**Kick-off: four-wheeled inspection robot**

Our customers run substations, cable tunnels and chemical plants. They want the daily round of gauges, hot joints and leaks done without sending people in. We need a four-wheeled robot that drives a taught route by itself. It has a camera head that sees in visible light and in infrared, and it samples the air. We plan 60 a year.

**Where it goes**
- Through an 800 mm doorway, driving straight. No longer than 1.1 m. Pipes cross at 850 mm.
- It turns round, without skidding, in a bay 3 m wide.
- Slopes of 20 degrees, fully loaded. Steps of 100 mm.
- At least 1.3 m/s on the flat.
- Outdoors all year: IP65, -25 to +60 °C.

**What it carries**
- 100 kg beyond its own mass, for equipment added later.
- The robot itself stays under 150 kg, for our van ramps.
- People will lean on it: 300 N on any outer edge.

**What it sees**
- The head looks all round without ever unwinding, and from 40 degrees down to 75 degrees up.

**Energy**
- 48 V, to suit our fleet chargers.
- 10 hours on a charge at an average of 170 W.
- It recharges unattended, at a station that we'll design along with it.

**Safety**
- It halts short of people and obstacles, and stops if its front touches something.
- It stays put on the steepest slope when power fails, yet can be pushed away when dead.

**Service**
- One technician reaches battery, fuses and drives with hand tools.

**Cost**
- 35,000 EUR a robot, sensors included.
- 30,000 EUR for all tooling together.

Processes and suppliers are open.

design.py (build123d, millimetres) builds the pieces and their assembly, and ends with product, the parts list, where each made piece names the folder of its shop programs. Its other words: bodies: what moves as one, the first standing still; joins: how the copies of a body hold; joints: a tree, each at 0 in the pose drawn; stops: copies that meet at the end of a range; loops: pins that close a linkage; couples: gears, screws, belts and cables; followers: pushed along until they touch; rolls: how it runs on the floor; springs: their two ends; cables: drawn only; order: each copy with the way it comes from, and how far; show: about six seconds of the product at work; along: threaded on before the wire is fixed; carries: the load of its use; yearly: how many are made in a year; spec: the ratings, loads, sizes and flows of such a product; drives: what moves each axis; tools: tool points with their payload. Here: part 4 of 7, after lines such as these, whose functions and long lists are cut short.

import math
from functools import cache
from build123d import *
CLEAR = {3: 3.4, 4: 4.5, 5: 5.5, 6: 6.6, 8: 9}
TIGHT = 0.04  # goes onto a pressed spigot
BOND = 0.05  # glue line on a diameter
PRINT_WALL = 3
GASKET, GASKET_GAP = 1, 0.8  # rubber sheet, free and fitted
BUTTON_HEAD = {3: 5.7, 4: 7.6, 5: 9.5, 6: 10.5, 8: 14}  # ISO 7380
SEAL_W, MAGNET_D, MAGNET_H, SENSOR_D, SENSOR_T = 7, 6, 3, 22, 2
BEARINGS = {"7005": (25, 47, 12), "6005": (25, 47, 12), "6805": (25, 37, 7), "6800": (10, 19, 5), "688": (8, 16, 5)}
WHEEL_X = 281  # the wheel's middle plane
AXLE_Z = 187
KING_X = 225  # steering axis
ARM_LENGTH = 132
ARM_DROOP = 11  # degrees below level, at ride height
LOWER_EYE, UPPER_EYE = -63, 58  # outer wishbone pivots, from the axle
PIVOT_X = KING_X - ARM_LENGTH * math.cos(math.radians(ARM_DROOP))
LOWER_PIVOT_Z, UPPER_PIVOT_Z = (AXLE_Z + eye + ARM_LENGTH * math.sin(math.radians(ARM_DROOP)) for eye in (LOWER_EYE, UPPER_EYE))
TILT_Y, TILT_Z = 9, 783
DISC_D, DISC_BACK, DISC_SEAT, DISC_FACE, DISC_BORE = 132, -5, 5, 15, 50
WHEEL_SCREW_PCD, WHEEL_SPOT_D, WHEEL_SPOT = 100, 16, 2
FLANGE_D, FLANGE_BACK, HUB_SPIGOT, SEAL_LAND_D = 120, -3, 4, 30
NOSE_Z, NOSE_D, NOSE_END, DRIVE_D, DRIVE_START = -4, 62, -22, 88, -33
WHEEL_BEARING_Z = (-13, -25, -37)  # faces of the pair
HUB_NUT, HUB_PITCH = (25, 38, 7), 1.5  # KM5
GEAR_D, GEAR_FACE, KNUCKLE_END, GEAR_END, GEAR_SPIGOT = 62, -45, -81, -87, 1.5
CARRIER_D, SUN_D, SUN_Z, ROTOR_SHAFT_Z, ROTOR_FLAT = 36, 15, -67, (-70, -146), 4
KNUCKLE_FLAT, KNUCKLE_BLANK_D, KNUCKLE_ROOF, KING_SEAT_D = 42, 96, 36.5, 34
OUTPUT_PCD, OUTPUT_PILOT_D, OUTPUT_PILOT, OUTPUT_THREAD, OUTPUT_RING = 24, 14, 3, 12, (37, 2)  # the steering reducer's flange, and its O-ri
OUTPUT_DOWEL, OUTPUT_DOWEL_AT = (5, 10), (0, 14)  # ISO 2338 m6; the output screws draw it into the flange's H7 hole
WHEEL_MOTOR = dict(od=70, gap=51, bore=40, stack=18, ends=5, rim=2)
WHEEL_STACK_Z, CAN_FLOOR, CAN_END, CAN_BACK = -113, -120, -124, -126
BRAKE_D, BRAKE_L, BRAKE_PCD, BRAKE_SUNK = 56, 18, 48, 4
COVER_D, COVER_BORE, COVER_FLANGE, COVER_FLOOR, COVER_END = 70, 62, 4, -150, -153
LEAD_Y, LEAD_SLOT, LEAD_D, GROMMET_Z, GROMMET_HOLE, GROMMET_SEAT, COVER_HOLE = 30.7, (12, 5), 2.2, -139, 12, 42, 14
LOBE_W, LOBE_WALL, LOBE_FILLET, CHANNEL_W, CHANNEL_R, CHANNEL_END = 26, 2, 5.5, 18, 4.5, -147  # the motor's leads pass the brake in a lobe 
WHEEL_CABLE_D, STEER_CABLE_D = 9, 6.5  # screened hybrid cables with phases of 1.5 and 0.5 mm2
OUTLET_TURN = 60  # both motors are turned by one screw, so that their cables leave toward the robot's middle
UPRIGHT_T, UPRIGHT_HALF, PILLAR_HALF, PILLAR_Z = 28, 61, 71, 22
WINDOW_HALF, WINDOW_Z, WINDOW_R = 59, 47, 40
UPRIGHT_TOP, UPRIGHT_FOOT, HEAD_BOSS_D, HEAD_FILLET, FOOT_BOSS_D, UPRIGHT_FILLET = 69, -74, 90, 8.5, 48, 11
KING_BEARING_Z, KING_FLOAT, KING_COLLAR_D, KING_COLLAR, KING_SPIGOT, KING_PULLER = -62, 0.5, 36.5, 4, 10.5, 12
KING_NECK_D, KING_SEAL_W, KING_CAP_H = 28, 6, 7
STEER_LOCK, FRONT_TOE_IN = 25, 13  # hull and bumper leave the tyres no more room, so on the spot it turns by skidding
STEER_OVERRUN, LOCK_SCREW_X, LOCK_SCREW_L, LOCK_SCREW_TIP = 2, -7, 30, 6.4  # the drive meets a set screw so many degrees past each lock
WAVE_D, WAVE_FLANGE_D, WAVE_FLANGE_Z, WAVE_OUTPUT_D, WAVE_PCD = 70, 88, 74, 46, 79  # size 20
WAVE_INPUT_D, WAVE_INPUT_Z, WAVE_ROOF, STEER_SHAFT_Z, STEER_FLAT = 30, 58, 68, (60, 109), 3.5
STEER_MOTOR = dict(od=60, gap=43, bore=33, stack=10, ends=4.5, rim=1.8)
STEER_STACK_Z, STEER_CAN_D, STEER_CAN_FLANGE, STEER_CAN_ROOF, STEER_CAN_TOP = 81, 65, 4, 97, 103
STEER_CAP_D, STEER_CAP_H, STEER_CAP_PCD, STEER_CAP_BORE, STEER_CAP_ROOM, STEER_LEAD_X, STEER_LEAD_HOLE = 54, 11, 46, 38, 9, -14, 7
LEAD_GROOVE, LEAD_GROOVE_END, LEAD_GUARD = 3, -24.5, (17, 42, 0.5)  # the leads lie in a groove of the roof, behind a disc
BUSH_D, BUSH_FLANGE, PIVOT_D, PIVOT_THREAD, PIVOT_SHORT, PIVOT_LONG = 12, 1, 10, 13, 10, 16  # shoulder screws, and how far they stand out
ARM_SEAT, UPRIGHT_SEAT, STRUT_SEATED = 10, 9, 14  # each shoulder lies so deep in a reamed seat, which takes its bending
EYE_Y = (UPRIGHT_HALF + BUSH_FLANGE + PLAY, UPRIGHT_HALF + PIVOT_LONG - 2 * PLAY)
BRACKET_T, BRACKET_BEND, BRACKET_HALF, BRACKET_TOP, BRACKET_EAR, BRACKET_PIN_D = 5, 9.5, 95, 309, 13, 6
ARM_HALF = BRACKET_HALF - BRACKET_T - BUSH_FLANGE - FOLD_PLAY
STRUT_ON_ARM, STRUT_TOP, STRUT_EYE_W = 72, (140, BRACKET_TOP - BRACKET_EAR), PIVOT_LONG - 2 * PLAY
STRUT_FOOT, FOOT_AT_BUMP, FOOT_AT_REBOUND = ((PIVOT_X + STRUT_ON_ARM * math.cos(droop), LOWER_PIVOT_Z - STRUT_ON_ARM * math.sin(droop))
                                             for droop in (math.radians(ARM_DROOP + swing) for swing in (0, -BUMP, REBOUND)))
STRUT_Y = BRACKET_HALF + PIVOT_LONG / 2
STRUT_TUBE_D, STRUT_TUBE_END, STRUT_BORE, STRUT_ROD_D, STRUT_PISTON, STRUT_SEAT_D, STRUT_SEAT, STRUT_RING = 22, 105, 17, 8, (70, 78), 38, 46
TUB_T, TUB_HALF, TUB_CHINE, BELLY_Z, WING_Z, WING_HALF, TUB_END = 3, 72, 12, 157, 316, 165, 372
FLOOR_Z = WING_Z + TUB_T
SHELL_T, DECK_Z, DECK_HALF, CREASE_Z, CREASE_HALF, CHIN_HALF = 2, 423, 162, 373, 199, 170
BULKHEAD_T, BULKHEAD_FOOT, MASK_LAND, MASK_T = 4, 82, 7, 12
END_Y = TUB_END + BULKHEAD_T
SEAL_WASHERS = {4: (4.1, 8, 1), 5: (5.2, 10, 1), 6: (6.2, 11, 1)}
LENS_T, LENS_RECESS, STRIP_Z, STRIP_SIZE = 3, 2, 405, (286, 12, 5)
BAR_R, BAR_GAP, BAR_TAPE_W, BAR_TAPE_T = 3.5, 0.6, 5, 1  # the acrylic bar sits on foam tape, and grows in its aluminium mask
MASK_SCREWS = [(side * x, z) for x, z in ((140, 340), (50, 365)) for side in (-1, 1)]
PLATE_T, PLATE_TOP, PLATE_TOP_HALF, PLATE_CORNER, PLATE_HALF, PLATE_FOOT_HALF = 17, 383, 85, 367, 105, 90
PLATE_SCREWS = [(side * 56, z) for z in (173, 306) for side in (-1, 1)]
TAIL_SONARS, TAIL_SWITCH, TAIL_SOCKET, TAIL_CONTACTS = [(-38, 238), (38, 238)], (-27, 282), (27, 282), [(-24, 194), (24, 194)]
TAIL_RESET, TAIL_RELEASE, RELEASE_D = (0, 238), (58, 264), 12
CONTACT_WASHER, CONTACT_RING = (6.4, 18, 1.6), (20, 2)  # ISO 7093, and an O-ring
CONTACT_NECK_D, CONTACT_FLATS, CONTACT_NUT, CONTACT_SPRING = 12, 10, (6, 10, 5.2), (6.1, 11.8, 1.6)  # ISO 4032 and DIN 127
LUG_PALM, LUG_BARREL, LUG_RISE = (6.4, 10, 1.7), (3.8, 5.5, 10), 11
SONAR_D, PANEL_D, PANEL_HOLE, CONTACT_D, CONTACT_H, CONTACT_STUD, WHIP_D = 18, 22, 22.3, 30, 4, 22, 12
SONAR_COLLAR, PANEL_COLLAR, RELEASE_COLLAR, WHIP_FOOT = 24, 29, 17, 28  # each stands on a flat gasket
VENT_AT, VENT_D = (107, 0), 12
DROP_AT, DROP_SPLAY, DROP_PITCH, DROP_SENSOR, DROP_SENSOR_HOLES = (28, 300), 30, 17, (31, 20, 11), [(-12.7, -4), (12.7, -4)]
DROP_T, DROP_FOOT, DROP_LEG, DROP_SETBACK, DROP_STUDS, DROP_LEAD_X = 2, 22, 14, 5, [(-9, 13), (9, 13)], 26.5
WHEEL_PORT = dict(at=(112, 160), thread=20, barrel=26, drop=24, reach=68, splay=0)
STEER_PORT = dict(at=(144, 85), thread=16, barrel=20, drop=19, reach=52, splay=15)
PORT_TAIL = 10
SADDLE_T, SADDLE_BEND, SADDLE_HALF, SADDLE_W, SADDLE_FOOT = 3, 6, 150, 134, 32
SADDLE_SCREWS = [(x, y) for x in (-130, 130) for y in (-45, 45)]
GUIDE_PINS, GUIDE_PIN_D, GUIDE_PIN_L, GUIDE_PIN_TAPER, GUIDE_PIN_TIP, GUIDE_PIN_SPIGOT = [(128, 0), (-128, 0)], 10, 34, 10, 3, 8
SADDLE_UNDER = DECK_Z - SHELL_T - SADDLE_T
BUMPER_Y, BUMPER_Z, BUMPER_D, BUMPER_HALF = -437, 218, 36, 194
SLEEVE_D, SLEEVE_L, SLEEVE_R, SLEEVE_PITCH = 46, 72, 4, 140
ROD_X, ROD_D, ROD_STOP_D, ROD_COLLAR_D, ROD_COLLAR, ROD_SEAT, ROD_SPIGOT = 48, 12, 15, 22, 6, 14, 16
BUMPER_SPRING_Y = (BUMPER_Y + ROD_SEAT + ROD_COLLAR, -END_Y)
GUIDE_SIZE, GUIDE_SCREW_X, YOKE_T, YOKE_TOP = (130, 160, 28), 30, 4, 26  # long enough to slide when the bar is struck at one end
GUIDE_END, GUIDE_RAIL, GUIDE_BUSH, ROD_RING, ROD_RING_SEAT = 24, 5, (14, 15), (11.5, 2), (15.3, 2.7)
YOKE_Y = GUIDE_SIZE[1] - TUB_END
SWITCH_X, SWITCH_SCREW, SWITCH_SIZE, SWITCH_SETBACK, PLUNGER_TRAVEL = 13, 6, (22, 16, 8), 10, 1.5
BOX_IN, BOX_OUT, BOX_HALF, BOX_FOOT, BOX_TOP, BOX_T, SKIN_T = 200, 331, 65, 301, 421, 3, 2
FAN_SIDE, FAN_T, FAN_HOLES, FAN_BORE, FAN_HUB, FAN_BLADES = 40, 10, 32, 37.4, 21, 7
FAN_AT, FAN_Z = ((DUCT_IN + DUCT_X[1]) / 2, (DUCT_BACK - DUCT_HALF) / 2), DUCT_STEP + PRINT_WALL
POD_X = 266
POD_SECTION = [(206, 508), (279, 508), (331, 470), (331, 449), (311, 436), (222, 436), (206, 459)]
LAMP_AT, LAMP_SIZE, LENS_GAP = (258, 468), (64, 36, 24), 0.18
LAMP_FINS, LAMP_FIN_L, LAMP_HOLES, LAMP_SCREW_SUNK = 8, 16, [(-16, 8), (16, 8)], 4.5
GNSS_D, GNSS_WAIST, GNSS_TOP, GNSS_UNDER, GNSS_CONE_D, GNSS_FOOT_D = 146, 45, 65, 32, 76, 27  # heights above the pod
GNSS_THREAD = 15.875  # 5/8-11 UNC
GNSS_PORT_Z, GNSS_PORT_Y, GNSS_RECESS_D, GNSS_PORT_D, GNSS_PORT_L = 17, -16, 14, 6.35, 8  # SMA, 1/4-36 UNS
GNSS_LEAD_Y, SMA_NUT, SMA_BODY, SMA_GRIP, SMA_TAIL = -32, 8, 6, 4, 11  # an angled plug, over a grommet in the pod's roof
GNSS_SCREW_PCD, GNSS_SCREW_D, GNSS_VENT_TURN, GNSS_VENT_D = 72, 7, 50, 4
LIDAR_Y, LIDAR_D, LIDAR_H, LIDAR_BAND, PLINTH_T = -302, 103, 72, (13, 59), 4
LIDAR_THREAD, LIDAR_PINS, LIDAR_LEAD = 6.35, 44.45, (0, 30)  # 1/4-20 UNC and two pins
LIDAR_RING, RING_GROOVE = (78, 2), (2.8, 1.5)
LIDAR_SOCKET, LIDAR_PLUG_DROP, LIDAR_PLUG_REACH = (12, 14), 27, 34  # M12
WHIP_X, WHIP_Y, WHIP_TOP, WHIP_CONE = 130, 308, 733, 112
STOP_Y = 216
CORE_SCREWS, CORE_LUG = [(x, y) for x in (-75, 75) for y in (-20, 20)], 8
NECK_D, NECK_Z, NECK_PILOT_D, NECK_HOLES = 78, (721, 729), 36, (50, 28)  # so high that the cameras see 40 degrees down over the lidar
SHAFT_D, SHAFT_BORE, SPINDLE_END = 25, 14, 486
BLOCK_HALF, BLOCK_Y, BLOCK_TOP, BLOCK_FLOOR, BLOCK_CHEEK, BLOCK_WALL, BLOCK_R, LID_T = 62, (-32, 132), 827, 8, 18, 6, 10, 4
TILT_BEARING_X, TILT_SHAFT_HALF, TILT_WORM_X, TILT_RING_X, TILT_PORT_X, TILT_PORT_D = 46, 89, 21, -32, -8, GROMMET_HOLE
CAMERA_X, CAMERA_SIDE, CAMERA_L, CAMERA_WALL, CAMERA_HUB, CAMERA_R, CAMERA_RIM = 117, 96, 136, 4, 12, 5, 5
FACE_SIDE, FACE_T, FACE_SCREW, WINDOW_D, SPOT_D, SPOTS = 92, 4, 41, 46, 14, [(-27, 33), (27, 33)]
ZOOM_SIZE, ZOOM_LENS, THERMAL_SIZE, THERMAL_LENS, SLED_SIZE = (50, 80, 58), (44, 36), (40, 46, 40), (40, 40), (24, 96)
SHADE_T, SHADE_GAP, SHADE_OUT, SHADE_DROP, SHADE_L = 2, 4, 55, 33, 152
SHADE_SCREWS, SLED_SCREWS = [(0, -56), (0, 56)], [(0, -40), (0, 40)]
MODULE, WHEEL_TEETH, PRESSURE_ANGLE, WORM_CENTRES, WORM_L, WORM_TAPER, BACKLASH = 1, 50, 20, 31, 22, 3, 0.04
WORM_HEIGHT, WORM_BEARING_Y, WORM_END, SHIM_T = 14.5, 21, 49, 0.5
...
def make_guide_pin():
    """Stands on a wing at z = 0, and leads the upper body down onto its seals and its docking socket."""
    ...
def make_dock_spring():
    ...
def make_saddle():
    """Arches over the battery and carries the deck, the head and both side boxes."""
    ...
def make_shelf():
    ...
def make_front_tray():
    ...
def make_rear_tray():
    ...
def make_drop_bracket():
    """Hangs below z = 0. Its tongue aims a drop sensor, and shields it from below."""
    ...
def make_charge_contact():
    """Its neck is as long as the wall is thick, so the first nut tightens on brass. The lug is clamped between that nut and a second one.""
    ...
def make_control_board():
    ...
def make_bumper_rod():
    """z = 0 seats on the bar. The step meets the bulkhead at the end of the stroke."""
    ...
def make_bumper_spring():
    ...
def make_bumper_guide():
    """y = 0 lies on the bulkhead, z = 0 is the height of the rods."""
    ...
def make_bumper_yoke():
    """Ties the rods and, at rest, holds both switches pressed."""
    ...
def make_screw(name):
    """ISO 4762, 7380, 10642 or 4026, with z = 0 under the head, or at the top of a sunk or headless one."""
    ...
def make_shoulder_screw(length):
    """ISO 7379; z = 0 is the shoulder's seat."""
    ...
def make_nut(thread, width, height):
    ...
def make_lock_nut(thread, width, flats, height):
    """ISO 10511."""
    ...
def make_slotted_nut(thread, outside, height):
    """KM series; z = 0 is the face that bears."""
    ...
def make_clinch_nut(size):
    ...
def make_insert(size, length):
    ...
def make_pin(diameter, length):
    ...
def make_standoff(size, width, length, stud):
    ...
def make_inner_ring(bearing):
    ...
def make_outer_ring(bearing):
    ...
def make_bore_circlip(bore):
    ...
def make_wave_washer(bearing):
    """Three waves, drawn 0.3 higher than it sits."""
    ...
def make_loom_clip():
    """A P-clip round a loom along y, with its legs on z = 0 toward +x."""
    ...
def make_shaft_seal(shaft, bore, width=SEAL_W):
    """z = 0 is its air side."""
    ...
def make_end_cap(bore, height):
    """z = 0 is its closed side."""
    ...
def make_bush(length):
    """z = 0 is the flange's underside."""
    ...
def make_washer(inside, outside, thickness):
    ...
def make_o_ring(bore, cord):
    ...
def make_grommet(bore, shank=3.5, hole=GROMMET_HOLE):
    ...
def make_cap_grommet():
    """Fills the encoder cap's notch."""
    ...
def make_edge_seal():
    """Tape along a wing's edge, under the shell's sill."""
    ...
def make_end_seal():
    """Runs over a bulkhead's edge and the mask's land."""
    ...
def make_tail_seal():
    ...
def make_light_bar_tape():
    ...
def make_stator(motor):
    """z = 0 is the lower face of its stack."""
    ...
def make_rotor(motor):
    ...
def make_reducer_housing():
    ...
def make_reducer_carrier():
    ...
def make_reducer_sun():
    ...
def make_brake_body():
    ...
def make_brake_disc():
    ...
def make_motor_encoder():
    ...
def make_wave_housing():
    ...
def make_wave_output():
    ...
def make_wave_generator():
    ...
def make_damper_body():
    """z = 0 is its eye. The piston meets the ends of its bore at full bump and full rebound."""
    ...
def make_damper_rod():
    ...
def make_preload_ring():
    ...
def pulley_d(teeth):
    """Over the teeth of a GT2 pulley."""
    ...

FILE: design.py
def make_pulley(teeth, bore, screw):
    """z = 0 is the middle of its teeth; the hub and its set screw lie toward -z and +y."""
    face, flange, hub = PULLEY_FACE / 2, round(pulley_d(teeth) + 3.3), bore + 8
    with BuildPart() as pulley:
        revolve(half_section((bore, -face - 1 - PULLEY_HUB), (hub, -face - 1 - PULLEY_HUB), (hub, -face - 1), (flange + 0.1, -face - 1), (flange + 0.1, -face), (pulley_d(teeth), -face),
                             (pulley_d(teeth), face), (flange, face), (flange, face + 1), (bore, face + 1)))
        with PolarLocations(pulley_d(teeth) / 2 - 0.2, teeth):
            Cylinder(0.55, PULLEY_FACE, mode=Mode.SUBTRACT)
        drill(back(hub / 2), [(0, PULLEY_SCREW_Z)], screw, hub / 2)
    return pulley.part


def make_belt():
    """Round the worm's pulley at the origin and the motor's on +x."""
    def hull(growth):
        small, large = (pulley_d(teeth) / 2 + growth for teeth in PULLEY_TEETH)
        lean = math.asin((large - small) / BELT_CENTRES)
        (ax, ay), (bx, by) = ((x + r * math.sin(lean), r * math.cos(lean)) for x, r in ((0, large), (BELT_CENTRES, small)))
        with BuildSketch() as face:
            with BuildLine():
                Line((ax, ay), (bx, by))
                ThreePointArc((bx, by), (BELT_CENTRES + small, 0), (bx, -by))
                Line((bx, -by), (ax, -ay))
                ThreePointArc((ax, -ay), (-large, 0), (ax, ay))
            make_face()
        return face.sketch

    with BuildPart() as belt:
        extrude(hull(0.63), BELT_W / 2, both=True)
        extrude(hull(0), BELT_W / 2, both=True, mode=Mode.SUBTRACT)
    return belt.part


def make_encoder_ring():
    with BuildPart() as ring:
        tube(across(RING_W), RING_D, SHAFT_D)
    return ring.part


def make_encoder_reader():
    """Stands on z = 0 and reads at its top."""
    with BuildPart() as reader:
        extrude(slab(Plane.XY, across(RING_W + 2), across(2 * READER_SCREW + 8), 1), 4)
        extrude(slab(Plane.XY, across(RING_W + 2), across(2 * READER_SCREW - 8), 1), READER_REACH - RING_D / 2 - 0.3)
        drill(level(4), READER_SCREWS, CLEAR[3], 4)
    return reader.part


def make_slip_ring_body():
    with BuildPart() as body:
        revolve(half_section((0, -SLIP_L), (SLIP_D, -SLIP_L), (SLIP_D, 0), (SLIP_FLANGE_D, 0), (SLIP_FLANGE_D, 2.5), (SHAFT_BORE + 0.3, 2.5), (SHAFT_BORE + 0.3, -10), (0, -10)))
        drill(level(2.5), SLIP_SCREWS, CLEAR[3], 2.5)
    return body.part


def make_slip_ring_rotor():
    with BuildPart() as rotor:
        revolve(half_section((0, -9.7), (SHAFT_BORE - BOND, -9.7), (SHAFT_BORE - BOND, 2.5), (HOSE_BORE + 0.3, 2.5), (HOSE_BORE + 0.3, SLIP_STUB, 1), (0, SLIP_STUB)))
    return rotor.part


# ================================================================ bought: electrics
def make_boxed_unit(size, sockets, side_plugged=False):
    length, width, height = size
    with BuildPart() as unit:
        extrude(slab(Plane.XY, across(length + 4 * UNIT_EAR), across(width), 2), UNIT_FOOT)
        extrude(slab(Plane.XY, across(length), across(width), 2), height)
        drill(level(UNIT_FOOT), [(end * (length / 2 + UNIT_EAR), 0) for end in (-1, 1)], CLEAR[4], UNIT_FOOT)
        if side_plugged:
            pad(front(-width / 2), [(x, height / 2) for x, _ in unit_sockets(length, sockets)], *SIDE_PLUG)
        else:
            with Locations(*on(level(height), unit_sockets(length, sockets))):
                Box(*UNIT_SOCKET, align=UP)
    return unit.part


def make_battery():
    width, length, height = BATTERY_SIZE
    foot = BELLY_Z + TUB_T
    with BuildPart() as battery:
        extrude(slab(level(foot), across(width), across(length)), height)
        chamfer(battery.edges().filter_by(Axis.Y), 7)
        drill(under(foot), BATTERY_SCREWS, 6, 14)
        extrude(slab(level(TERMINAL_Z), across(TERMINAL_BOX[0]), (length / 2, length / 2 + TERMINAL_BOX[1])), TERMINAL_BOX[2])
        pad(level(TERMINAL_Z + TERMINAL_BOX[2]), [*BATTERY_POLES, BATTERY_DATA], 14, UNIT_SOCKET[2])
        for end in (front(-length / 2), back(length / 2)):  # recessed grips
            extrude(slab(end, across(GRIP_SIZE[0]), [GRIP_Z + edge for edge in across(GRIP_SIZE[1])], 8), -GRIP_SIZE[2], mode=Mode.SUBTRACT)
        pad(back(length / 2 + TERMINAL_BOX[1]), [(-x, z) for x, z in CHARGE_INLETS], 12, UNIT_SOCKET[2])
    return battery.part


def make_panel_part(thread, depth, collar, height):
    """A sensor, switch or socket in a threaded barrel; z = 0 lies on the panel."""
    with BuildPart() as part:
        revolve(half_section((0, -depth), (thread, -depth, 1), (thread, 0), (collar, 0), (collar, height, 1), (thread - 4, height), (thread - 4, height - 1), (0, height - 1)))
    return part.part


def make_stop_head():
    with BuildPart() as head:
        revolve(outline([(0, 10), (8.9, 10), (8.9, 20), (20, 20, 1), (20, 39, 8), (0, 39)], Plane.XZ))
    return head.part


def make_bumper_switch():
    """Stands on z = 0, with its screws on the x axis and its plunger toward +y."""
    width, depth, height = SWITCH_SIZE
    with BuildPart() as switch:
        extrude(slab(Plane.XY, across(width), across(depth), 1), height)
        drill(back(depth / 2), [(0, height / 2)], 4.1, depth / 2)
        drill(back(PLUNGER_TRAVEL + 1), [(0, height / 2)], 5.6, PLUNGER_TRAVEL + 1)
        drill(level(height), [(-SWITCH_SCREW, 0), (SWITCH_SCREW, 0)], CLEAR[3], height)
    return switch.part


def make_switch_plunger():
    """Pressed right in, in its switch's frame."""
    face, middle = back(0), [(0, SWITCH_SIZE[2] / 2)]
    with BuildPart() as plunger:
        pad(face, middle, 4, SWITCH_SETBACK)
        pad(face, middle, 5.4, 1)
    return plunger.part


def make_block(size):
    """A potted lamp or strip; it lies on z = 0 and shines toward +z."""
    with BuildPart() as block:
        extrude(slab(Plane.XY, across(size[0]), across(size[1]), 2), size[2])
    return block.part


def make_headlamp():
    """Shines toward +z, with its fins behind z = 0 and its threads toward -y."""
    width, height, _ = LAMP_SIZE
    with BuildPart() as lamp:
        add(make_block(LAMP_SIZE))
        with GridLocations(width / LAMP_FINS, 0, LAMP_FINS, 1):
            Box(2, height, LAMP_FIN_L, align=DOWN)
        drill(front(-height / 2), LAMP_HOLES, 4, 8)
    return lamp.part


def make_fan_frame():
    """Blows toward +z, where its struts lie."""
    with BuildPart() as housing:
        extrude(slab(Plane.XY, across(FAN_SIDE), across(FAN_SIDE), 3), FAN_T)
        drill(level(FAN_T), CENTRE, FAN_BORE, FAN_T)
        pad(under(FAN_T), CENTRE, FAN_HUB, 2)
        pad(under(FAN_T), CENTRE, 8, FAN_T - 3)
        with Locations(level(FAN_T)), PolarLocations(FAN_SIDE / 3, 4):
            Box(FAN_SIDE / 3, 2, 2, align=DOWN)
        drill(level(FAN_T), FAN_SCREWS, 3.5, FAN_T)
    return housing.part


def make_fan_rotor():
    with BuildPart() as rotor:
        revolve(half_section((0, 0.5), (FAN_HUB, 0.5), (FAN_HUB, FAN_T - 2.5), (8.1, FAN_T - 2.5), (8.1, 2.9), (0, 2.9)))
        with Locations(level(4)), PolarLocations(13.5, FAN_BLADES):
            Box(8, 7, 0.8, rotation=(40, 0, 0))
    return rotor.part


def make_drop_sensor():
    """Lies on z = 0 and looks toward -y."""
    width, depth, height = DROP_SENSOR
    with BuildPart() as sensor:
        extrude(slab(Plane.XY, across(width), (-depth, 0), 1), height)
        extrude(slab(front(-depth), across(width - 10), (2, height - 2), 1), -0.5, mode=Mode.SUBTRACT)
        drill(level(height), DROP_SENSOR_HOLES, 3, height)
    return sensor.part


def make_motor_connector(port):
    """An angled panel socket with its plug, which points to +x; z = 0 lies on the panel."""
    barrel, drop, axis = port["barrel"], port["drop"], [(0, port["drop"])]
    with BuildPart() as connector:
        pad(under(0), CENTRE, port["thread"], PORT_TAIL)
        pad(Plane.XY, CENTRE, barrel, 3)
        pad(Plane.XY, CENTRE, barrel - 4, drop + barrel / 2 - 2)
        pad(beside(0), axis, barrel - 6, port["reach"])
        pad(beside(barrel / 2 + 2), axis, barrel, port["reach"] / 3)
    return connector.part


def make_dock_socket():
    """Stands on z = 0. Its outlets lie on the step ahead of it."""
    (width, depth, height), (row, step, riser) = DOCK_SOCKET, DOCK_STEP
    with BuildPart() as dock:
        extrude(slab(Plane.XY, across(width + 4 * UNIT_EAR), across(4 * UNIT_EAR), 2), UNIT_FOOT)
        extrude(slab(Plane.XY, across(width), across(depth)), height)
        extrude(slab(Plane.XY, across(row), (-depth / 2 - step, -depth / 2), 2), riser)
        with Locations(*on(level(riser), dock_outlets())):
            Box(*UNIT_SOCKET, align=UP)
        extrude(slab(level(height), *(across(size + 0.4) for size in DOCK_NOSE[:2]), 4), -DOCK_NOSE[2] - 0.5, mode=Mode.SUBTRACT)
        chamfer(dock.faces().sort_by(Axis.Z)[-1].inner_wires()[0].edges(), 1.5)
        drill(level(UNIT_FOOT), DOCK_SCREWS, CLEAR[4], UNIT_FOOT)
    return dock.part


def make_dock_plug():
    """Lies on its socket at z = 0. The head's leads come into a well in its top, the others into its sides."""
    flange = level(DOCK_FLANGE[2])
    with BuildPart() as dock:
        for (width, depth, height), way in ((DOCK_FLANGE, 1), (DOCK_PLUG, 1), (DOCK_NOSE, -1)):
            extrude(slab(Plane.XY, across(width), across(depth), 4), way * height)
        chamfer(dock.faces().sort_by(Axis.Z)[0].edges(), 3)
        extrude(slab(level(DOCK_PLUG[2]), across(DOCK_WELL[0]), across(DOCK_WELL[1]), 4), -DOCK_WELL[2], mode=Mode.SUBTRACT)
        drill(flange, DOCK_STUDS, DOCK_SPACER[1] + 2 * DOCK_FLOAT, DOCK_FLANGE[2])
        drill(flange, DOCK_STUDS, DOCK_SPRING_D + 0.5, DOCK_SPRING_SEAT)
    return dock.part


def make_contact_lug():
    """Its palm lies on z = 0, and its barrel stands up beside the stud."""
    (hole, width, palm), (bore, barrel, length) = LUG_PALM, LUG_BARREL
    with BuildPart() as lug:
        pad(Plane.XY, CENTRE, width, palm)
        extrude(slab(Plane.XY, across(barrel), (0, LUG_RISE)), palm)
        pad(Plane.XY, [(0, LUG_RISE)], barrel, length)
        drill(level(palm), CENTRE, hole, palm)
        drill(level(length), [(0, LUG_RISE)], bore, length - palm)
    return lug.part


def make_antenna_plug():
    """SMA, angled toward -y; z = 0 lies on the socket's end."""
    bend = GNSS_PORT_Y - GNSS_PORT_L - GNSS_LEAD_Y
    with BuildPart() as plug:
        hexagon(-SMA_GRIP, SMA_NUT, SMA_NUT)
        extrude(slab(Plane.XY, across(SMA_BODY), across(SMA_BODY), 2), bend + SMA_BODY / 2)
        pad(front(0), [(0, bend)], 4.5, SMA_TAIL)
        drill(Plane.XY, CENTRE, GNSS_PORT_D, SMA_GRIP)
    return plug.part


def make_camera_core(size, lens):
    """Hangs by its sled, behind the housing's window."""
    (width, length, height), (barrel, reach), nose, roof = size, lens, 4 - CAMERA_L / 2, CAMERA_SIDE / 2 - CAMERA_WALL
    with BuildPart() as core:
        pad(back(nose), CENTRE, barrel, reach)
        extrude(slab(back(nose + reach), across(width), across(height), 3), length)
        extrude(slab(level(roof), across(SLED_SIZE[0]), across(SLED_SIZE[1]), 2), -10)
        extrude(slab(Plane.XY, across(SLED_SIZE[0]), (nose + reach, nose + reach + length / 2)), roof)
        drill(level(roof), SLED_SCREWS, 3, 8)
    return core.part


def make_antenna_bolt():
    with BuildPart() as bolt:
        revolve(half_section((0, -22), (GNSS_THREAD, -22, 1.5), (GNSS_THREAD, 0), (23.8, 0), (23.8, GNSS_THREAD, 1), (0, GNSS_THREAD)))
        hexagon(GNSS_THREAD, 12.7, -8, Mode.SUBTRACT)
    return bolt.part


def make_lidar_screw():
    with BuildPart() as screw:
        revolve(half_section((0, -12.7), (LIDAR_THREAD, -12.7, 0.6), (LIDAR_THREAD, 0), (11.1, 0), (11.1, 3.3, 2), (0, 3.3)))
        hexagon(3.3, 4, -2, Mode.SUBTRACT)
    return screw.part


# ================================================================ bought: sensors that show
def make_lidar_base():
    with BuildPart() as base:
        revolve(half_section((0, 0), (LIDAR_D, 0, 1), (LIDAR_D, LIDAR_BAND[0]), (0, LIDAR_BAND[0])))
        drill(under(0), CENTRE, LIDAR_THREAD, 9)
        drill(under(0), LIDAR_DOWELS, 4.1, 6)
        pad(under(0), flipped([LIDAR_LEAD]), *LIDAR_SOCKET)
    return base.part


def make_lidar_window():
    with BuildPart() as window:
        pad(level(LIDAR_BAND[0]), CENTRE, LIDAR_D - 2, LIDAR_BAND[1] - LIDAR_BAND[0])
    return window.part


def make_lidar_cap():
    with BuildPart() as cap:
        revolve(outline([(0, LIDAR_BAND[1]), (LIDAR_D / 2, LIDAR_BAND[1]), (LIDAR_D / 2, LIDAR_H, 4), (0, LIDAR_H)], Plane.XZ))
    return cap.part


def make_lidar_plug():
    """Angled toward +y; z = 0 lies on the socket's end"""
    bend = LIDAR_SOCKET[1] - LIDAR_PLUG_DROP
    with BuildPart() as plug:
        pad(level(bend - 7), CENTRE, 15, 14 - bend)
        pad(back(0), [(0, bend)], 13, LIDAR_PLUG_REACH)
        drill(level(7), CENTRE, LIDAR_SOCKET[0], 7)
    return plug.part


def make_satellite_antenna():
    edge, cone, foot = GNSS_D / 2, GNSS_CONE_D / 2, GNSS_FOOT_D / 2
    with BuildPart() as antenna:
        with BuildSketch(Plane.XZ):
            with BuildLine():
                Polyline((0, GNSS_TOP), (0, 0), (foot, 0), (foot, 5), (foot + 2, 5), (foot + 12, GNSS_UNDER - 11), (cone, GNSS_UNDER))
                RadiusArc((cone, GNSS_UNDER), (edge - 2, GNSS_WAIST - 4), -GNSS_D)
                ThreePointArc((edge - 2, GNSS_WAIST - 4), (edge, GNSS_WAIST), (edge - 3, GNSS_WAIST + 5))
                TangentArc((0, GNSS_TOP), (edge - 3, GNSS_WAIST + 5), tangent=(1, 0))
            make_face()
        revolve(axis=Axis.Z)
        drill(under(0), CENTRE, GNSS_THREAD, 20)
        drill(front(-cone), [(0, GNSS_PORT_Z)], GNSS_RECESS_D, cone + GNSS_PORT_Y)  # its socket lies in a recess
        pad(front(GNSS_PORT_Y), [(0, GNSS_PORT_Z)], GNSS_PORT_D, GNSS_PORT_L)
        drill(Plane(Rot(0, 0, GNSS_VENT_TURN) * front(-cone).location), [(0, GNSS_PORT_Z - 2)], GNSS_VENT_D, cone + GNSS_PORT_Y - 3)  # its vent
        screws = circle_of(GNSS_SCREW_PCD, 3, 90)  # of its dome, each in a well
        drill(under(0), screws, GNSS_SCREW_D, GNSS_UNDER + 4)
        pad(under(GNSS_UNDER + 4), screws, BUTTON_HEAD[3], 2)
    return antenna.part


def make_whip_antenna():
    height = WHIP_TOP - DECK_Z - GASKET_GAP
    with BuildPart() as whip:
        revolve(half_section((0, -14), (WHIP_D, -14), (WHIP_D, 0), (WHIP_FOOT, 0), (WHIP_FOOT, 22), (13, WHIP_CONE), (6, WHIP_CONE + 2), (5, height, 1), (0, height)))
    return whip.part


def make_window():
    with BuildPart() as window:
        Cylinder((WINDOW_D - 0.2) / 2, 2, align=UP)
    return window.part


def make_spot_lamp():
    with BuildPart() as lamp:
        revolve(half_section((0, FACE_T + 1), (SPOT_D - 0.1, FACE_T + 1, 1), (SPOT_D - 0.1, 0), (SPOT_D + 3, 0), (SPOT_D + 3, -3), (10, -3), (10, -12), (0, -12)))
    return lamp.part


# ================================================================ assembly
def inside(frames, places):
    return [frame * place for frame in frames for place in places]


def placed(piece, frames, places=(Location(),)):
    return [place * piece for place in inside(frames, places)]


def lift(*heights):
    return [Pos(0, 0, z) for z in heights]


def screwed(name, frames, places):
    return placed(make_screw(SCREWS[name]), frames, places)


def strut_frame(corner, side):
    """From the strut's foot to its top; its y is the corner's."""
    (x0, z0), (x1, z1) = STRUT_FOOT, STRUT_TOP
    return corner * Plane((x0, side * STRUT_Y, z0), (z1 - z0, 0, x0 - x1), (x1 - x0, 0, z1 - z0)).location


def pins(y, x, z, sides=(1, -1)):
    """Places on both sides of a corner, looking outward along y."""
    return [Plane((x, side * y, z), (1, 0, 0), (0, side, 0)).location for side in sides]


def lock_screw_tip(lock):
    """How far from the kingpin a stop screw's tip is set."""
    turn = math.radians(lock + STEER_OVERRUN)
    return (DRIVE_D / 2 + (LOCK_SCREW_TIP / 2 - LOCK_SCREW_X) * math.sin(turn)) / math.cos(turn)


HERE, OVER = [Location()], Rot(0, 180, 0)
SIDES = [Location(), Rot(0, 0, 180)]
CORNERS = [Pos(0, axle) * side for side in SIDES for axle in AXLES]  # front left, rear left, front right, rear right
STRUT_SIDES = [-1, 1, 1, -1]  # each strut stands toward its end of the robot
WHEELS = inside(CORNERS, on(beside(WHEEL_X), [(0, AXLE_Z)]))
KINGPINS = inside(CORNERS, [Pos(KING_X, 0, AXLE_Z)])
WHEEL_MOTORS = [wheel * Rot(0, 0, side * OUTLET_TURN) for wheel, side in zip(WHEELS, STRUT_SIDES)]
STEER_MOTORS = [kingpin * Rot(0, 0, side * OUTLET_TURN) for kingpin, side in zip(KINGPINS, STRUT_SIDES)]
STEERING = [(-FRONT_TOE_IN, STEER_LOCK), (-STEER_LOCK, STEER_LOCK), (-STEER_LOCK, FRONT_TOE_IN), (-STEER_LOCK, STEER_LOCK)]
LOCK_SCREWS = [kingpin * pins(lock_screw_tip(abs(lock)), LOCK_SCREW_X, 0, [side])[0] for kingpin, locks in zip(KINGPINS, STEERING) for lock, side in zip(locks, (1, -1))]
LOWER_ARMS, UPPER_ARMS = (inside(CORNERS, [Pos(PIVOT_X, 0, z) * Rot(0, ARM_DROOP, 0)]) for z in (LOWER_PIVOT_Z, UPPER_PIVOT_Z))
STRUTS = [strut_frame(corner, side) for corner, side in zip(CORNERS, STRUT_SIDES)]
STRUT_FEET, STRUT_TOPS = ([corner * pins(BRACKET_HALF, *eye, [side])[0] for corner, side in zip(CORNERS, STRUT_SIDES)] for eye in (STRUT_FOOT, STRUT_TOP))
ENDS = NOSE, TAIL = inside(SIDES, [Pos(0, -END_Y)])
TAIL_FACE, TAIL_BACK = [TAIL * front(-PLATE_T).location], [TAIL * back(PRINT_WALL - PLATE_T).location]
TAIL_SEAT, DECK_SEAT = inside(TAIL_FACE, lift(GASKET_GAP)), level(DECK_Z + GASKET_GAP)  # on their gaskets
DROP_SEATS = inside(DROP_BRACKETS, [DROP_SEAT])
WHEEL_CONNECTORS, STEER_CONNECTORS = ([Plane((x, y, WING_Z), (0, outward * y, 0), (0, 0, -1)).location * Rot(0, 0, math.copysign(port["splay"], outward * x * y)) for x, y in ports]
                                      for port, ports, outward in ((WHEEL_PORT, WHEEL_PORTS, -1), (STEER_PORT, STEER_PORTS, 1)))
FANS = on(level(FAN_Z), both_sides([FAN_AT]))
ANTENNAS = on(level(POD_SECTION[0][1]), both_sides([(POD_X, 0)]))
LOOM_SEATS = inside(SIDES, [Plane((SHELF_HALF, y, LOOM_Z), (0, 0, -1), (1, 0, 0)).location for y in LOOM_CLIPS])
LUGS = inside(TAIL_BACK, on(level(CONTACT_WASHER[2] + CONTACT_NUT[2]), TAIL_CONTACTS[::-1]))
BAR = [Pos(0, BUMPER_Y, BUMPER_Z) * Rot(0, 90, 0)]
GUIDE = [Pos(0, -TUB_END, BUMPER_Z)]
PODS = inside(SIDES, [Pos(POD_X, 0)])
LIDAR = [Pos(0, LIDAR_Y, DECK_Z + PLINTH_T)]
BLOCK_FLOOR_Z = NECK_Z[1] + BLOCK_FLOOR
WORM_DRIVES = [Pos(-WORM_CENTRES, 0, PAN_WHEEL_Z) * OVER, Pos(TILT_WORM_X, TILT_Y, TILT_Z - WORM_CENTRES)]  # pan, tilt
WORMS = [drive * Plane((0, 0, 0), gap, (0, 1, 0)).location for drive, gap in zip(WORM_DRIVES, [(1, 0, 0), (0, 0, -1)])]
WORM_WHEELS = [Pos(0, 0, PAN_WHEEL_Z) * OVER, Plane((TILT_WORM_X, TILT_Y, TILT_Z), (0, 0, -1), (-1, 0, 0)).location]
STEPPERS = inside(WORM_DRIVES, on(front(CARRIER_PLATE[1]), [STEPPER_AT]))
MOTOR_PULLEYS = inside(STEPPERS, [Pos(0, 0, CARRIER_PLATE[1] - BELT_Y) * OVER])
WORM_PULLEYS = inside(WORMS, lift(BELT_Y))
TILT_AXIS = on(beside(0), [(TILT_Y, TILT_Z)])
SPINDLE = [Rot(0, 0, -90)]
TILT_ENDS = inside(TILT_AXIS, [Location(), OVER])
READERS = [Plane((READER_REACH, 0, PAN_RING_Z), (0, 0, 1), (-1, 0, 0)).location, Pos(TILT_RING_X, TILT_Y, BLOCK_FLOOR_Z)]
CAMERAS = [Pos(side * CAMERA_X, TILT_Y, TILT_Z) for side in (1, -1)]  # zoom, thermal
HOUSINGS = [camera * side for camera, side in zip(CAMERAS, SIDES)]
FACES, BACKS = (inside(CAMERAS, on(plane.offset(GASKET_GAP))) for plane in (front(-CAMERA_L / 2), back(CAMERA_L / 2)))
SHADES = inside(HOUSINGS, lift(CAMERA_SIDE / 2 + SHADE_GAP))

# The six output screws of a steering reducer are of class 12.9, at 9 N m: their friction carries 100 N m, and the dowel sets the steering's zero.
# Screws in metal go in with medium thread locker, which also seals those that pass a wet wall. Bolted metal faces between wet and dry
# (drive and steering stacks, corner brackets, masks, deck rails, bumper guide, neck, camera hubs, the studs' heads) are closed with liquid gasket. Neither is drawn
SCREWS = {"Wheel screw": "ISO7380 M8x16", "Drive screw": "ISO4762 M4x55", "Brake screw": "ISO4762 M3x20", "Steering screw": "ISO4762 M4x20",
          "Lock screw": f"ISO4026 M8x{LOCK_SCREW_L}", "Encoder cap screw": "ISO10642 M3x16", "Bracket screw": "ISO4762 M8x20", "Mask screw": "ISO4762 M5x10", "Plate screw": "ISO4762 M5x12",
          "Guide screw": "ISO4762 M5x16", "Yoke screw": "ISO4762 M6x12", "Switch screw": "ISO4762 M3x16", "Battery screw": "ISO7380 M6x12",
          "Saddle screw": "ISO7380 M6x12", "Hoop screw": "ISO7380 M4x12", "Unit screw": "ISO4762 M4x8",
          "Board screw": "ISO4762 M3x6", "Box screw": "ISO4762 M6x16", "Arm screw": "ISO4762 M6x16", "Skin screw": "ISO7380 M4x8", "Duct screw": "ISO7380 M4x30",
          "Gas sensor screw": "ISO4762 M4x8", "Pod screw": "ISO4762 M5x25", "Core screw": "ISO4762 M5x16", "Cowl screw": "ISO4762 M3x16",
          "Base screw": "ISO7380 M6x16", "Rail screw": "ISO7380 M6x16", "Slip bracket screw": "ISO4762 M4x8", "Slip ring screw": "ISO4762 M3x6", "Reader screw": "ISO4762 M3x8",
          "Carrier screw": "ISO4762 M4x12", "Keeper screw": "ISO7380 M3x8", "Clutch set screw": "ISO4026 M5x6", "Stepper screw": "ISO4762 M3x8",
          "Worm pulley set screw": "ISO4026 M4x4", "Motor pulley set screw": "ISO4026 M3x4", "Neck screw": "ISO10642 M5x16", "Lid screw": "ISO10642 M3x10",
          "Output screw": "ISO4762 M5x16", "Clip screw": "ISO7380 M5x8", "Camera core screw": "ISO7380 M3x8", "Face screw": "ISO10642 M3x10", "Shade screw": "ISO10642 M3x10",
          "Fan screw": "ISO4762 M3x16", "Lamp screw": "ISO4762 M4x16", "Drop sensor screw": "ISO7380 M3x10", "Dock screw": "ISO4762 M4x8"}

if __name__ == "__main__":
    pod_top, pod_foot, box_floor = POD_SECTION[0][1], POD_SECTION[4][1], BOX_FOOT + SKIN_T
    arm_eyes, cheeks, rods = pins(EYE_Y[0], ARM_LENGTH, 0), BRACKET_HALF - BRACKET_T, [(x, 0) for x, _ in RODS]
    tail_holes, lidar_socket = on(Plane.XY, [TAIL_SWITCH, TAIL_SOCKET, TAIL_RESET]), Pos(*LIDAR_LEAD, -LIDAR_SOCKET[1])
    unit_feet = [place * Pos(end * (size[0] / 2 + UNIT_EAR), 0, UNIT_FOOT) for name, (size, _, _) in UNITS.items() if name != "Servo drive"
                 for place in unit_places(name) for end in (-1, 1)]
    worm_end, tilt_bearing = -WORM_BEARING_Y - BEARINGS["688"][2], BEARINGS["6805"]
    worm_bearings = lift(worm_end, WORM_BEARING_Y)

    assembly = Compound(children=[
        *placed(make_tub(), HERE),  # Tub
        *placed(make_front_bulkhead(), [NOSE]),  # Front bulkhead
        *placed(make_rear_bulkhead(), [TAIL]),  # Rear bulkhead
        *placed(make_guide_pin(), on(level(FLOOR_Z), GUIDE_PINS)),  # Guide pin
        *placed(make_edge_seal(), SIDES),  # Edge seal
        *placed(make_end_seal(), ENDS),  # End seal
        *placed(make_pin(4, 15), [place for spots, _ in FLOOR_STUDS for place in on(level(WING_Z), spots)]),  # Floor stud
        *placed(make_lock_nut(4, 7, 3.2, 5), [place for spots, grip in FLOOR_STUDS for place in on(level(FLOOR_Z + grip), spots)]),  # Floor nut
        *placed(make_panel_part(VENT_D, 10, 17, 6), on(under(WING_Z), flipped([VENT_AT]))),  # Vent plug
        *placed(make_nut(VENT_D, 15, 2.5), on(level(FLOOR_Z), [VENT_AT])),  # Vent nut
        *placed(make_motor_connector(WHEEL_PORT), WHEEL_CONNECTORS),  # Wheel connector
        *placed(make_motor_connector(STEER_PORT), STEER_CONNECTORS),  # Steering connector
        *placed(make_nut(WHEEL_PORT["thread"], 24, 3), on(level(FLOOR_Z), WHEEL_PORTS)),  # Wheel connector nut
        *placed(make_nut(STEER_PORT["thread"], 19, 2.8), on(level(FLOOR_Z), STEER_PORTS)),  # Steering connector nut
        *placed(make_pin(4, 15), on(under(BELLY_Z + TUB_T), flipped(BELLY_STUDS))),  # Belly stud
        *placed(make_drop_bracket(), DROP_BRACKETS),  # Drop bracket
        *placed(make_lock_nut(4, 7, 3.2, 5), on(under(BELLY_Z - DROP_T), flipped(BELLY_STUDS))),  # Belly nut
        *placed(make_drop_sensor(), DROP_SEATS),  # Drop sensor
        *screwed("Drop sensor screw", DROP_SEATS, on(under(-DROP_T), flipped(DROP_SENSOR_HOLES))),  # Drop sensor screw
        *placed(make_grommet(3.2), on(level(BELLY_Z + TUB_T), [lead[:2] for lead in DROP_LEADS])),  # Belly grommet
        *placed(make_washer(SONAR_D, SONAR_COLLAR, GASKET), TAIL_FACE, on(Plane.XY, TAIL_SONARS)),  # Sonar gasket
        *placed(make_panel_part(SONAR_D, 48, SONAR_COLLAR, 2), TAIL_SEAT, on(Plane.XY, TAIL_SONARS)),  # Sonar
        *placed(make_nut(SONAR_D, 24, 4), TAIL_BACK, on(Plane.XY, TAIL_SONARS[::-1])),  # Sonar nut
        *placed(make_grommet(2.7), ENDS, on(back(BULKHEAD_T), [(0, STRIP_Z)])),  # Strip grommet
        *placed(make_mask(), ENDS),  # Mask
        *placed(make_block(STRIP_SIZE), ENDS, on(front(LENS_RECESS + STRIP_SIZE[2] + 1 - MASK_T), [(0, STRIP_Z)])),  # Light strip
        *placed(make_light_bar_tape(), ENDS, [Pos(0, LENS_RECESS + BAR_TAPE_T - MASK_T)]),  # Light bar tape
        *placed(make_light_bar(), ENDS, [Pos(0, LENS_RECESS - MASK_T)]),  # Light bar
        *screwed("Mask screw", ENDS, on(back(BULKHEAD_T), MASK_SCREWS)),  # Mask screw
        *placed(make_nose_plate(), [NOSE]),  # Nose plate
        *placed(make_tail_plate(), [TAIL]),  # Tail plate
        *placed(make_tail_seal(), [TAIL]),  # Tail seal
        *placed(make_insert(5, 9), ENDS, on(back(0), PLATE_SCREWS)),  # Plate insert
        *placed(make_washer(*SEAL_WASHERS[5]), ENDS, on(back(BULKHEAD_T), PLATE_SCREWS)),  # Plate washer
        *screwed("Plate screw", ENDS, on(back(BULKHEAD_T + SEAL_WASHERS[5][2]), PLATE_SCREWS)),  # Plate screw
        *placed(make_washer(PANEL_D, PANEL_COLLAR, GASKET), inside(TAIL_FACE, tail_holes) + [Pos(0, STOP_Y, DECK_Z)]),  # Panel gasket
        *placed(make_panel_part(PANEL_D, 42, PANEL_COLLAR, 10), TAIL_SEAT, tail_holes[:1]),  # Key switch
        *placed(make_panel_part(PANEL_D, 36, PANEL_COLLAR, 6), TAIL_SEAT, tail_holes[1:2]),  # Charging socket
        *placed(make_panel_part(PANEL_D, 36, PANEL_COLLAR, 4), TAIL_SEAT, tail_holes[2:]),  # Reset button
        *placed(make_washer(RELEASE_D, RELEASE_COLLAR, GASKET), TAIL_FACE, [Pos(*TAIL_RELEASE)]),  # Release gasket
        *placed(make_panel_part(RELEASE_D, 24, RELEASE_COLLAR, 12), TAIL_SEAT, [Pos(*TAIL_RELEASE)]),  # Release socket
        *placed(make_nut(RELEASE_D, 15, 2.5), TAIL_BACK, [Pos(-TAIL_RELEASE[0], TAIL_RELEASE[1])]),  # Release nut
        *placed(make_nut(PANEL_D, 26, 2.5), inside(TAIL_BACK, on(Plane.XY, [TAIL_SOCKET, TAIL_SWITCH, TAIL_RESET])) + on(under(DECK_Z - SHELL_T), [(0, -STOP_Y)])),  # Panel nut
        *placed(make_o_ring(*CONTACT_RING), TAIL_FACE, on(level(CONTACT_RING[1] / 2 - RING_GROOVE[1]), TAIL_CONTACTS)),  # Contact ring
        *placed(make_charge_contact(), TAIL_FACE, on(Plane.XY, TAIL_CONTACTS)),  # Charge contact
        *placed(make_washer(*CONTACT_WASHER), TAIL_BACK, on(Plane.XY, TAIL_CONTACTS[::-1])),  # Contact washer
        *placed(make_nut(*CONTACT_NUT), LUGS, lift(-CONTACT_NUT[2], LUG_PALM[2] + CONTACT_SPRING[2])),  # Contact nut
        *placed(make_contact_lug(), LUGS),  # Contact lug
        *placed(make_washer(*CONTACT_SPRING), LUGS, lift(LUG_PALM[2])),  # Contact lock washer
        # bumper
        *placed(make_bumper_bar(), BAR),  # Bumper bar
        *placed(make_bumper_sleeve(), BAR, lift(-SLEEVE_PITCH, 0, SLEEVE_PITCH)),  # Bumper sleeve
        *placed(make_bumper_rod(), on(back(BUMPER_Y + ROD_SEAT), RODS)),  # Bumper rod
        *placed(make_bumper_spring(), on(back(BUMPER_SPRING_Y[0]), RODS)),  # Bumper spring
        *placed(make_bumper_guide(), GUIDE),  # Bumper guide
        *placed(make_washer(ROD_D + 0.06, *GUIDE_BUSH), GUIDE, on(back(ROD_RING_SEAT[1]), rods) + on(front(GUIDE_SIZE[1]), rods)),  # Guide bush
        *placed(make_o_ring(*ROD_RING), GUIDE, on(back(ROD_RING_SEAT[1] / 2), rods)),  # Rod ring
        *screwed("Guide screw", HERE, on(front(-END_Y), GUIDE_SCREWS)),  # Guide screw
        *placed(make_bumper_yoke(), [Pos(0, YOKE_Y, BUMPER_Z)]),  # Bumper yoke
        *screwed("Yoke screw", HERE, on(back(YOKE_Y + YOKE_T), RODS)),  # Yoke screw
        *placed(make_bumper_switch(), GUIDE, on(level(GUIDE_SIZE[2] / 2), SWITCHES)),  # Bumper switch
        *placed(make_switch_plunger(), GUIDE, on(level(GUIDE_SIZE[2] / 2), SWITCHES)),  # Switch plunger
        *screwed("Switch screw", GUIDE, on(level(GUIDE_SIZE[2] / 2 + SWITCH_SIZE[2]), SWITCH_SCREWS)),  # Switch screw
        # suspension
        *placed(make_corner_bracket(), CORNERS),  # Corner bracket
        *placed(make_strut_boss(), STRUT_TOPS),  # Strut boss
        *placed(make_pin(BRACKET_PIN_D, 8), CORNERS, on(beside(TUB_HALF - TUB_T), BRACKET_PINS)),  # Bracket pin
        *screwed("Bracket screw", CORNERS, on(beside(TUB_HALF + BRACKET_T), BRACKET_SCREWS)),  # Bracket screw
        *placed(make_lock_nut(8, 13, 6.8, 9.2), CORNERS, on(beside(TUB_HALF - TUB_T, -1), BRACKET_SCREWS)),  # Bracket nut
        *placed(make_bush(7), inside(CORNERS, pins(cheeks, PIVOT_X, LOWER_PIVOT_Z) + pins(cheeks, PIVOT_X, UPPER_PIVOT_Z)), [OVER]),  # Cheek bush
        *placed(make_lower_wishbone(), LOWER_ARMS),  # Lower wishbone
        *placed(make_upper_wishbone(), UPPER_ARMS),  # Upper wishbone
        *placed(make_bush(15), inside(LOWER_ARMS, arm_eyes), [OVER]),  # Lower bush
        *placed(make_bush(15), inside(UPPER_ARMS, arm_eyes), [OVER]),  # Upper bush
        *placed(make_shoulder_screw(PIVOT_SHORT + ARM_SEAT), LOWER_ARMS, pins(ARM_HALF - ARM_SEAT, 0, 0)),  # Lower pivot
        *placed(make_shoulder_screw(PIVOT_SHORT + ARM_SEAT), UPPER_ARMS, pins(ARM_HALF - ARM_SEAT, 0, 0)),  # Upper pivot
        *placed(make_shoulder_screw(PIVOT_LONG + UPRIGHT_SEAT), inside(KINGPINS, pins(UPRIGHT_HALF, 0, LOWER_EYE) + pins(UPRIGHT_HALF, 0, UPPER_EYE)), lift(-UPRIGHT_SEAT)),  # Upright pivot
        *placed(make_damper_body(), STRUTS),  # Damper body
        *placed(make_damper_rod(), STRUTS),  # Damper rod
        *placed(make_preload_ring(), STRUTS),  # Preload ring
        *placed(make_road_spring(), STRUTS, lift(STRUT_SEAT)),  # Road spring
        *placed(make_shoulder_screw(PIVOT_LONG + STRUT_SEATED), STRUT_FEET, lift(-STRUT_SEATED)),  # Strut foot pivot
        *placed(make_shoulder_screw(PIVOT_LONG + STRUT_SEATED), STRUT_TOPS, lift(-STRUT_SEATED)),  # Strut top pivot
        # steering
        *placed(make_upright(), KINGPINS),  # Upright
        *placed(make_kingpin(), KINGPINS),  # Kingpin
        *placed(make_inner_ring("6805"), KINGPINS, lift(KING_BEARING_Z)),  # Kingpin bearing inner ring
        *placed(make_outer_ring("6805"), KINGPINS, lift(KING_BEARING_Z)),  # Kingpin bearing outer ring
        *placed(make_bore_circlip(37), KINGPINS, on(under(KING_BEARING_Z - KING_FLOAT))),  # Kingpin circlip
        *placed(make_shaft_seal(KING_NECK_D, 37 + TIGHT, KING_SEAL_W), KINGPINS, on(under(-WINDOW_Z))),  # Kingpin seal
        *placed(make_end_cap(37 + TIGHT, KING_CAP_H), KINGPINS, lift(UPRIGHT_FOOT)),  # Kingpin cap
        *screwed("Lock screw", LOCK_SCREWS, lift(LOCK_SCREW_L)),  # Lock screw
        *placed(make_nut(8, 13, 6.8), KINGPINS, pins(PILLAR_HALF, LOCK_SCREW_X, 0)),  # Lock nut
        *placed(make_wave_housing(), KINGPINS),  # Strain wave housing
        *placed(make_wave_output(), KINGPINS),  # Strain wave output
        *placed(make_wave_generator(), KINGPINS),  # Wave generator
        *placed(make_pin(*OUTPUT_DOWEL), KINGPINS, on(level(KNUCKLE_ROOF), [OUTPUT_DOWEL_AT])),  # Steering dowel
        *placed(make_o_ring(*OUTPUT_RING), KINGPINS, lift(KNUCKLE_FLAT + OUTPUT_RING[1] / 2 - RING_GROOVE[1])),  # Output ring
        *screwed("Output screw", KINGPINS, on(under(KNUCKLE_ROOF), OUTPUT_SCREWS)),  # Output screw
        *placed(make_steering_can(), STEER_MOTORS),  # Steering can
        *placed(make_washer(*LEAD_GUARD), KINGPINS, on(under(STEER_CAN_ROOF))),  # Lead guard
        *placed(make_stator(STEER_MOTOR), KINGPINS, lift(STEER_STACK_Z)),  # Steering stator
        *placed(make_rotor(STEER_MOTOR), KINGPINS, lift(STEER_STACK_Z)),  # Steering rotor
        *placed(make_steering_shaft(), KINGPINS),  # Steering shaft
        *placed(make_inner_ring("688"), KINGPINS, lift(STEER_CAN_ROOF)),  # Steering bearing inner ring
        *placed(make_outer_ring("688"), KINGPINS, lift(STEER_CAN_ROOF)),  # Steering bearing outer ring
        *placed(make_inner_ring("688"), KINGPINS, on(under(WAVE_FLANGE_Z + GEAR_SPIGOT))),  # Generator bearing inner ring
        *placed(make_outer_ring("688"), KINGPINS, on(under(WAVE_FLANGE_Z + GEAR_SPIGOT))),  # Generator bearing outer ring
        *placed(make_wave_washer("688"), KINGPINS, on(under(WAVE_FLANGE_Z + GEAR_SPIGOT - BEARINGS["688"][2]))),  # Generator wave washer
        *placed(make_pin(MAGNET_D, MAGNET_H), KINGPINS, lift(STEER_SHAFT_Z[1] - MAGNET_H)),  # Steering magnet
        *placed(make_encoder_cap(), STEER_MOTORS, lift(STEER_CAN_TOP)),  # Encoder cap
        *placed(make_cap_grommet(), STEER_MOTORS, lift(STEER_CAN_TOP)),  # Cap grommet
        *placed(make_motor_encoder(), KINGPINS, on(under(STEER_CAN_TOP + STEER_CAP_ROOM))),  # Steering encoder
        *screwed("Encoder cap screw", STEER_MOTORS, on(level(STEER_CAN_TOP + STEER_CAP_H), STEER_CAP_SCREWS)),  # Encoder cap screw
        *screwed("Steering screw", KINGPINS, on(level(WAVE_FLANGE_Z + STEER_CAN_FLANGE), WAVE_SCREWS)),  # Steering screw
        # wheel drives
        *placed(make_knuckle(), WHEELS),  # Knuckle
        *placed(make_inner_ring("7005"), WHEELS, lift(*WHEEL_BEARING_Z[1:])),  # Wheel bearing inner ring
        *placed(make_outer_ring("7005"), WHEELS, lift(*WHEEL_BEARING_Z[1:])),  # Wheel bearing outer ring
        *placed(make_bore_circlip(47), WHEELS, lift(WHEEL_BEARING_Z[0])),  # Wheel circlip
        *placed(make_shaft_seal(SEAL_LAND_D, 47), WHEELS, on(under(NOSE_Z))),  # Wheel seal
        *placed(make_hub(), WHEELS),  # Hub
        *placed(make_slotted_nut(*HUB_NUT), WHEELS, on(under(WHEEL_BEARING_Z[2]))),  # Hub nut
        *placed(make_reducer_housing(), WHEELS),  # Reducer housing
        *placed(make_reducer_carrier(), WHEELS),  # Reducer carrier
        *placed(make_reducer_sun(), WHEELS),  # Reducer sun
        *placed(make_motor_can(), WHEEL_MOTORS),  # Motor can
        *placed(make_stator(WHEEL_MOTOR), WHEELS, lift(WHEEL_STACK_Z)),  # Wheel stator
        *placed(make_rotor(WHEEL_MOTOR), WHEELS, lift(WHEEL_STACK_Z)),  # Wheel rotor
        *placed(make_wheel_rotor_shaft(), WHEELS),  # Wheel rotor shaft
        *placed(make_inner_ring("6800"), WHEELS, on(under(CAN_FLOOR))),  # Rotor bearing inner ring
        *placed(make_outer_ring("6800"), WHEELS, on(under(CAN_FLOOR))),  # Rotor bearing outer ring
        *placed(make_inner_ring("6800"), WHEELS, lift(GEAR_END - GEAR_SPIGOT)),  # Sun bearing inner ring
        *placed(make_outer_ring("6800"), WHEELS, lift(GEAR_END - GEAR_SPIGOT)),  # Sun bearing outer ring
        *placed(make_wave_washer("6800"), WHEELS, lift(GEAR_END - GEAR_SPIGOT + BEARINGS["6800"][2])),  # Sun wave washer
        *placed(make_brake_body(), WHEEL_MOTORS),  # Brake body
        *placed(make_brake_disc(), WHEELS),  # Brake disc
        *screwed("Brake screw", WHEEL_MOTORS, on(under(CAN_BACK - BRAKE_L + BRAKE_SUNK), flipped(BRAKE_SCREWS))),  # Brake screw
        *placed(make_pin(MAGNET_D, MAGNET_H), WHEELS, lift(ROTOR_SHAFT_Z[1])),  # Wheel magnet
        *placed(make_drive_cover(), WHEEL_MOTORS),  # Drive cover
        *placed(make_motor_encoder(), WHEELS, lift(COVER_FLOOR)),  # Wheel encoder
        *placed(make_grommet(WHEEL_CABLE_D + 0.2, LOBE_WALL, COVER_HOLE), WHEEL_MOTORS, on(back(GROMMET_SEAT), [(0, GROMMET_Z)])),  # Drive grommet
        *screwed("Drive screw", WHEELS, on(under(CAN_END - COVER_FLANGE), DRIVE_SCREWS)),  # Drive screw
        *placed(make_rim(), WHEELS),  # Rim
        *placed(make_tyre(), WHEELS),  # Tyre
        *placed(make_hub_cap(), WHEELS, lift(DISC_FACE)),  # Hub cap
        *screwed("Wheel screw", WHEELS, on(level(DISC_FACE - WHEEL_SPOT), WHEEL_SCREWS)),  # Wheel screw
        # battery and electronics
        *placed(make_battery(), HERE),  # Battery
        *placed(make_washer(*SEAL_WASHERS[6]), on(under(BELLY_Z), BATTERY_SCREWS) + on(under(WING_Z), SADDLE_SCREWS)),  # Sealing washer
        *screwed("Battery screw", HERE, on(under(BELLY_Z - SEAL_WASHERS[6][2]), BATTERY_SCREWS)),  # Battery screw
        *placed(make_shelf(), HERE),  # Shelf
        *placed(make_loom_clip(), LOOM_SEATS),  # Loom clip
        *screwed("Clip screw", LOOM_SEATS, [Pos(CLIP_SCREW, 0, 2 * CLIP_T)]),  # Clip screw
        *placed(make_front_tray(), [Pos(0, -TRAY_Y, FLOOR_Z)]),  # Front tray
        *placed(make_rear_tray(), [Pos(0, TRAY_Y, FLOOR_Z)]),  # Rear tray
        *placed(make_boxed_unit(*UNITS["Servo drive"][:2]), unit_places("Servo drive")),  # Servo drive
        *placed(make_boxed_unit(*UNITS["Computer"][:2]), unit_places("Computer")),  # Computer
        *placed(make_boxed_unit(*UNITS["Contactor"][:2]), unit_places("Contactor")),  # Contactor
        *placed(make_boxed_unit(*UNITS["Main fuse"][:2]), unit_places("Main fuse")),  # Main fuse
        *placed(make_boxed_unit(*UNITS["Precharge relay"][:2]), unit_places("Precharge relay")),  # Precharge relay
        *placed(make_boxed_unit(*UNITS["Converter"][:2]), unit_places("Converter")),  # Converter
        *placed(make_boxed_unit(*UNITS["Safety relay"][:2]), unit_places("Safety relay")),  # Safety relay
        *placed(make_boxed_unit(*UNITS["Inertial unit"][:2]), unit_places("Inertial unit")),  # Inertial unit
        *placed(make_boxed_unit(*UNITS["Satellite receiver"][:2], True), unit_places("Satellite receiver")),  # Satellite receiver
        *placed(make_boxed_unit(*UNITS["Radio router"][:2], True), unit_places("Radio router")),  # Radio router
        *screwed("Unit screw", HERE, unit_feet),  # Unit screw
        *placed(make_dock_socket(), lift(SHELF_Z)),  # Dock socket
        *screwed("Dock screw", HERE, on(level(SHELF_Z + UNIT_FOOT), DOCK_SCREWS)),  # Dock screw
        *placed(make_dock_plug(), lift(DOCK_Z)),  # Dock plug
        *placed(make_pin(4, 30), on(under(SADDLE_UNDER + SADDLE_T), DOCK_STUDS)),  # Dock stud
        *placed(make_washer(*DOCK_SPACER), on(under(SADDLE_UNDER), DOCK_STUDS)),  # Dock spacer
        *placed(make_dock_spring(), on(level(DOCK_SPRING_Z), DOCK_STUDS)),  # Dock spring
        *placed(make_washer(*DOCK_WASHER), on(under(SADDLE_UNDER - DOCK_SPACER[2]), DOCK_STUDS)),  # Dock washer
        *placed(make_lock_nut(4, 7, 3.2, 5), on(under(SADDLE_UNDER - DOCK_SPACER[2] - DOCK_WASHER[2]), DOCK_STUDS)),  # Dock nut
        *placed(make_standoff(3, 5.5, BOARD_STANDOFF, 6), on(level(SHELF_Z), BOARD_SCREWS)),  # Board standoff
        *placed(make_control_board(), [Pos(0, BOARD_Y, SHELF_Z + BOARD_STANDOFF)]),  # Control board
        *screwed("Board screw", HERE, on(level(SHELF_Z + BOARD_STANDOFF + BOARD_SIZE[2]), BOARD_SCREWS)),  # Board screw
        *placed(make_saddle(), HERE),  # Saddle
        *placed(make_clinch_nut(6), on(level(FLOOR_Z + SADDLE_T), SADDLE_SCREWS)),  # Saddle nut
        *placed(make_clinch_nut(5), on(under(SADDLE_UNDER), CORE_SCREWS)),  # Core nut
        *screwed("Saddle screw", HERE, on(under(WING_Z - SEAL_WASHERS[6][2]), SADDLE_SCREWS)),  # Saddle screw
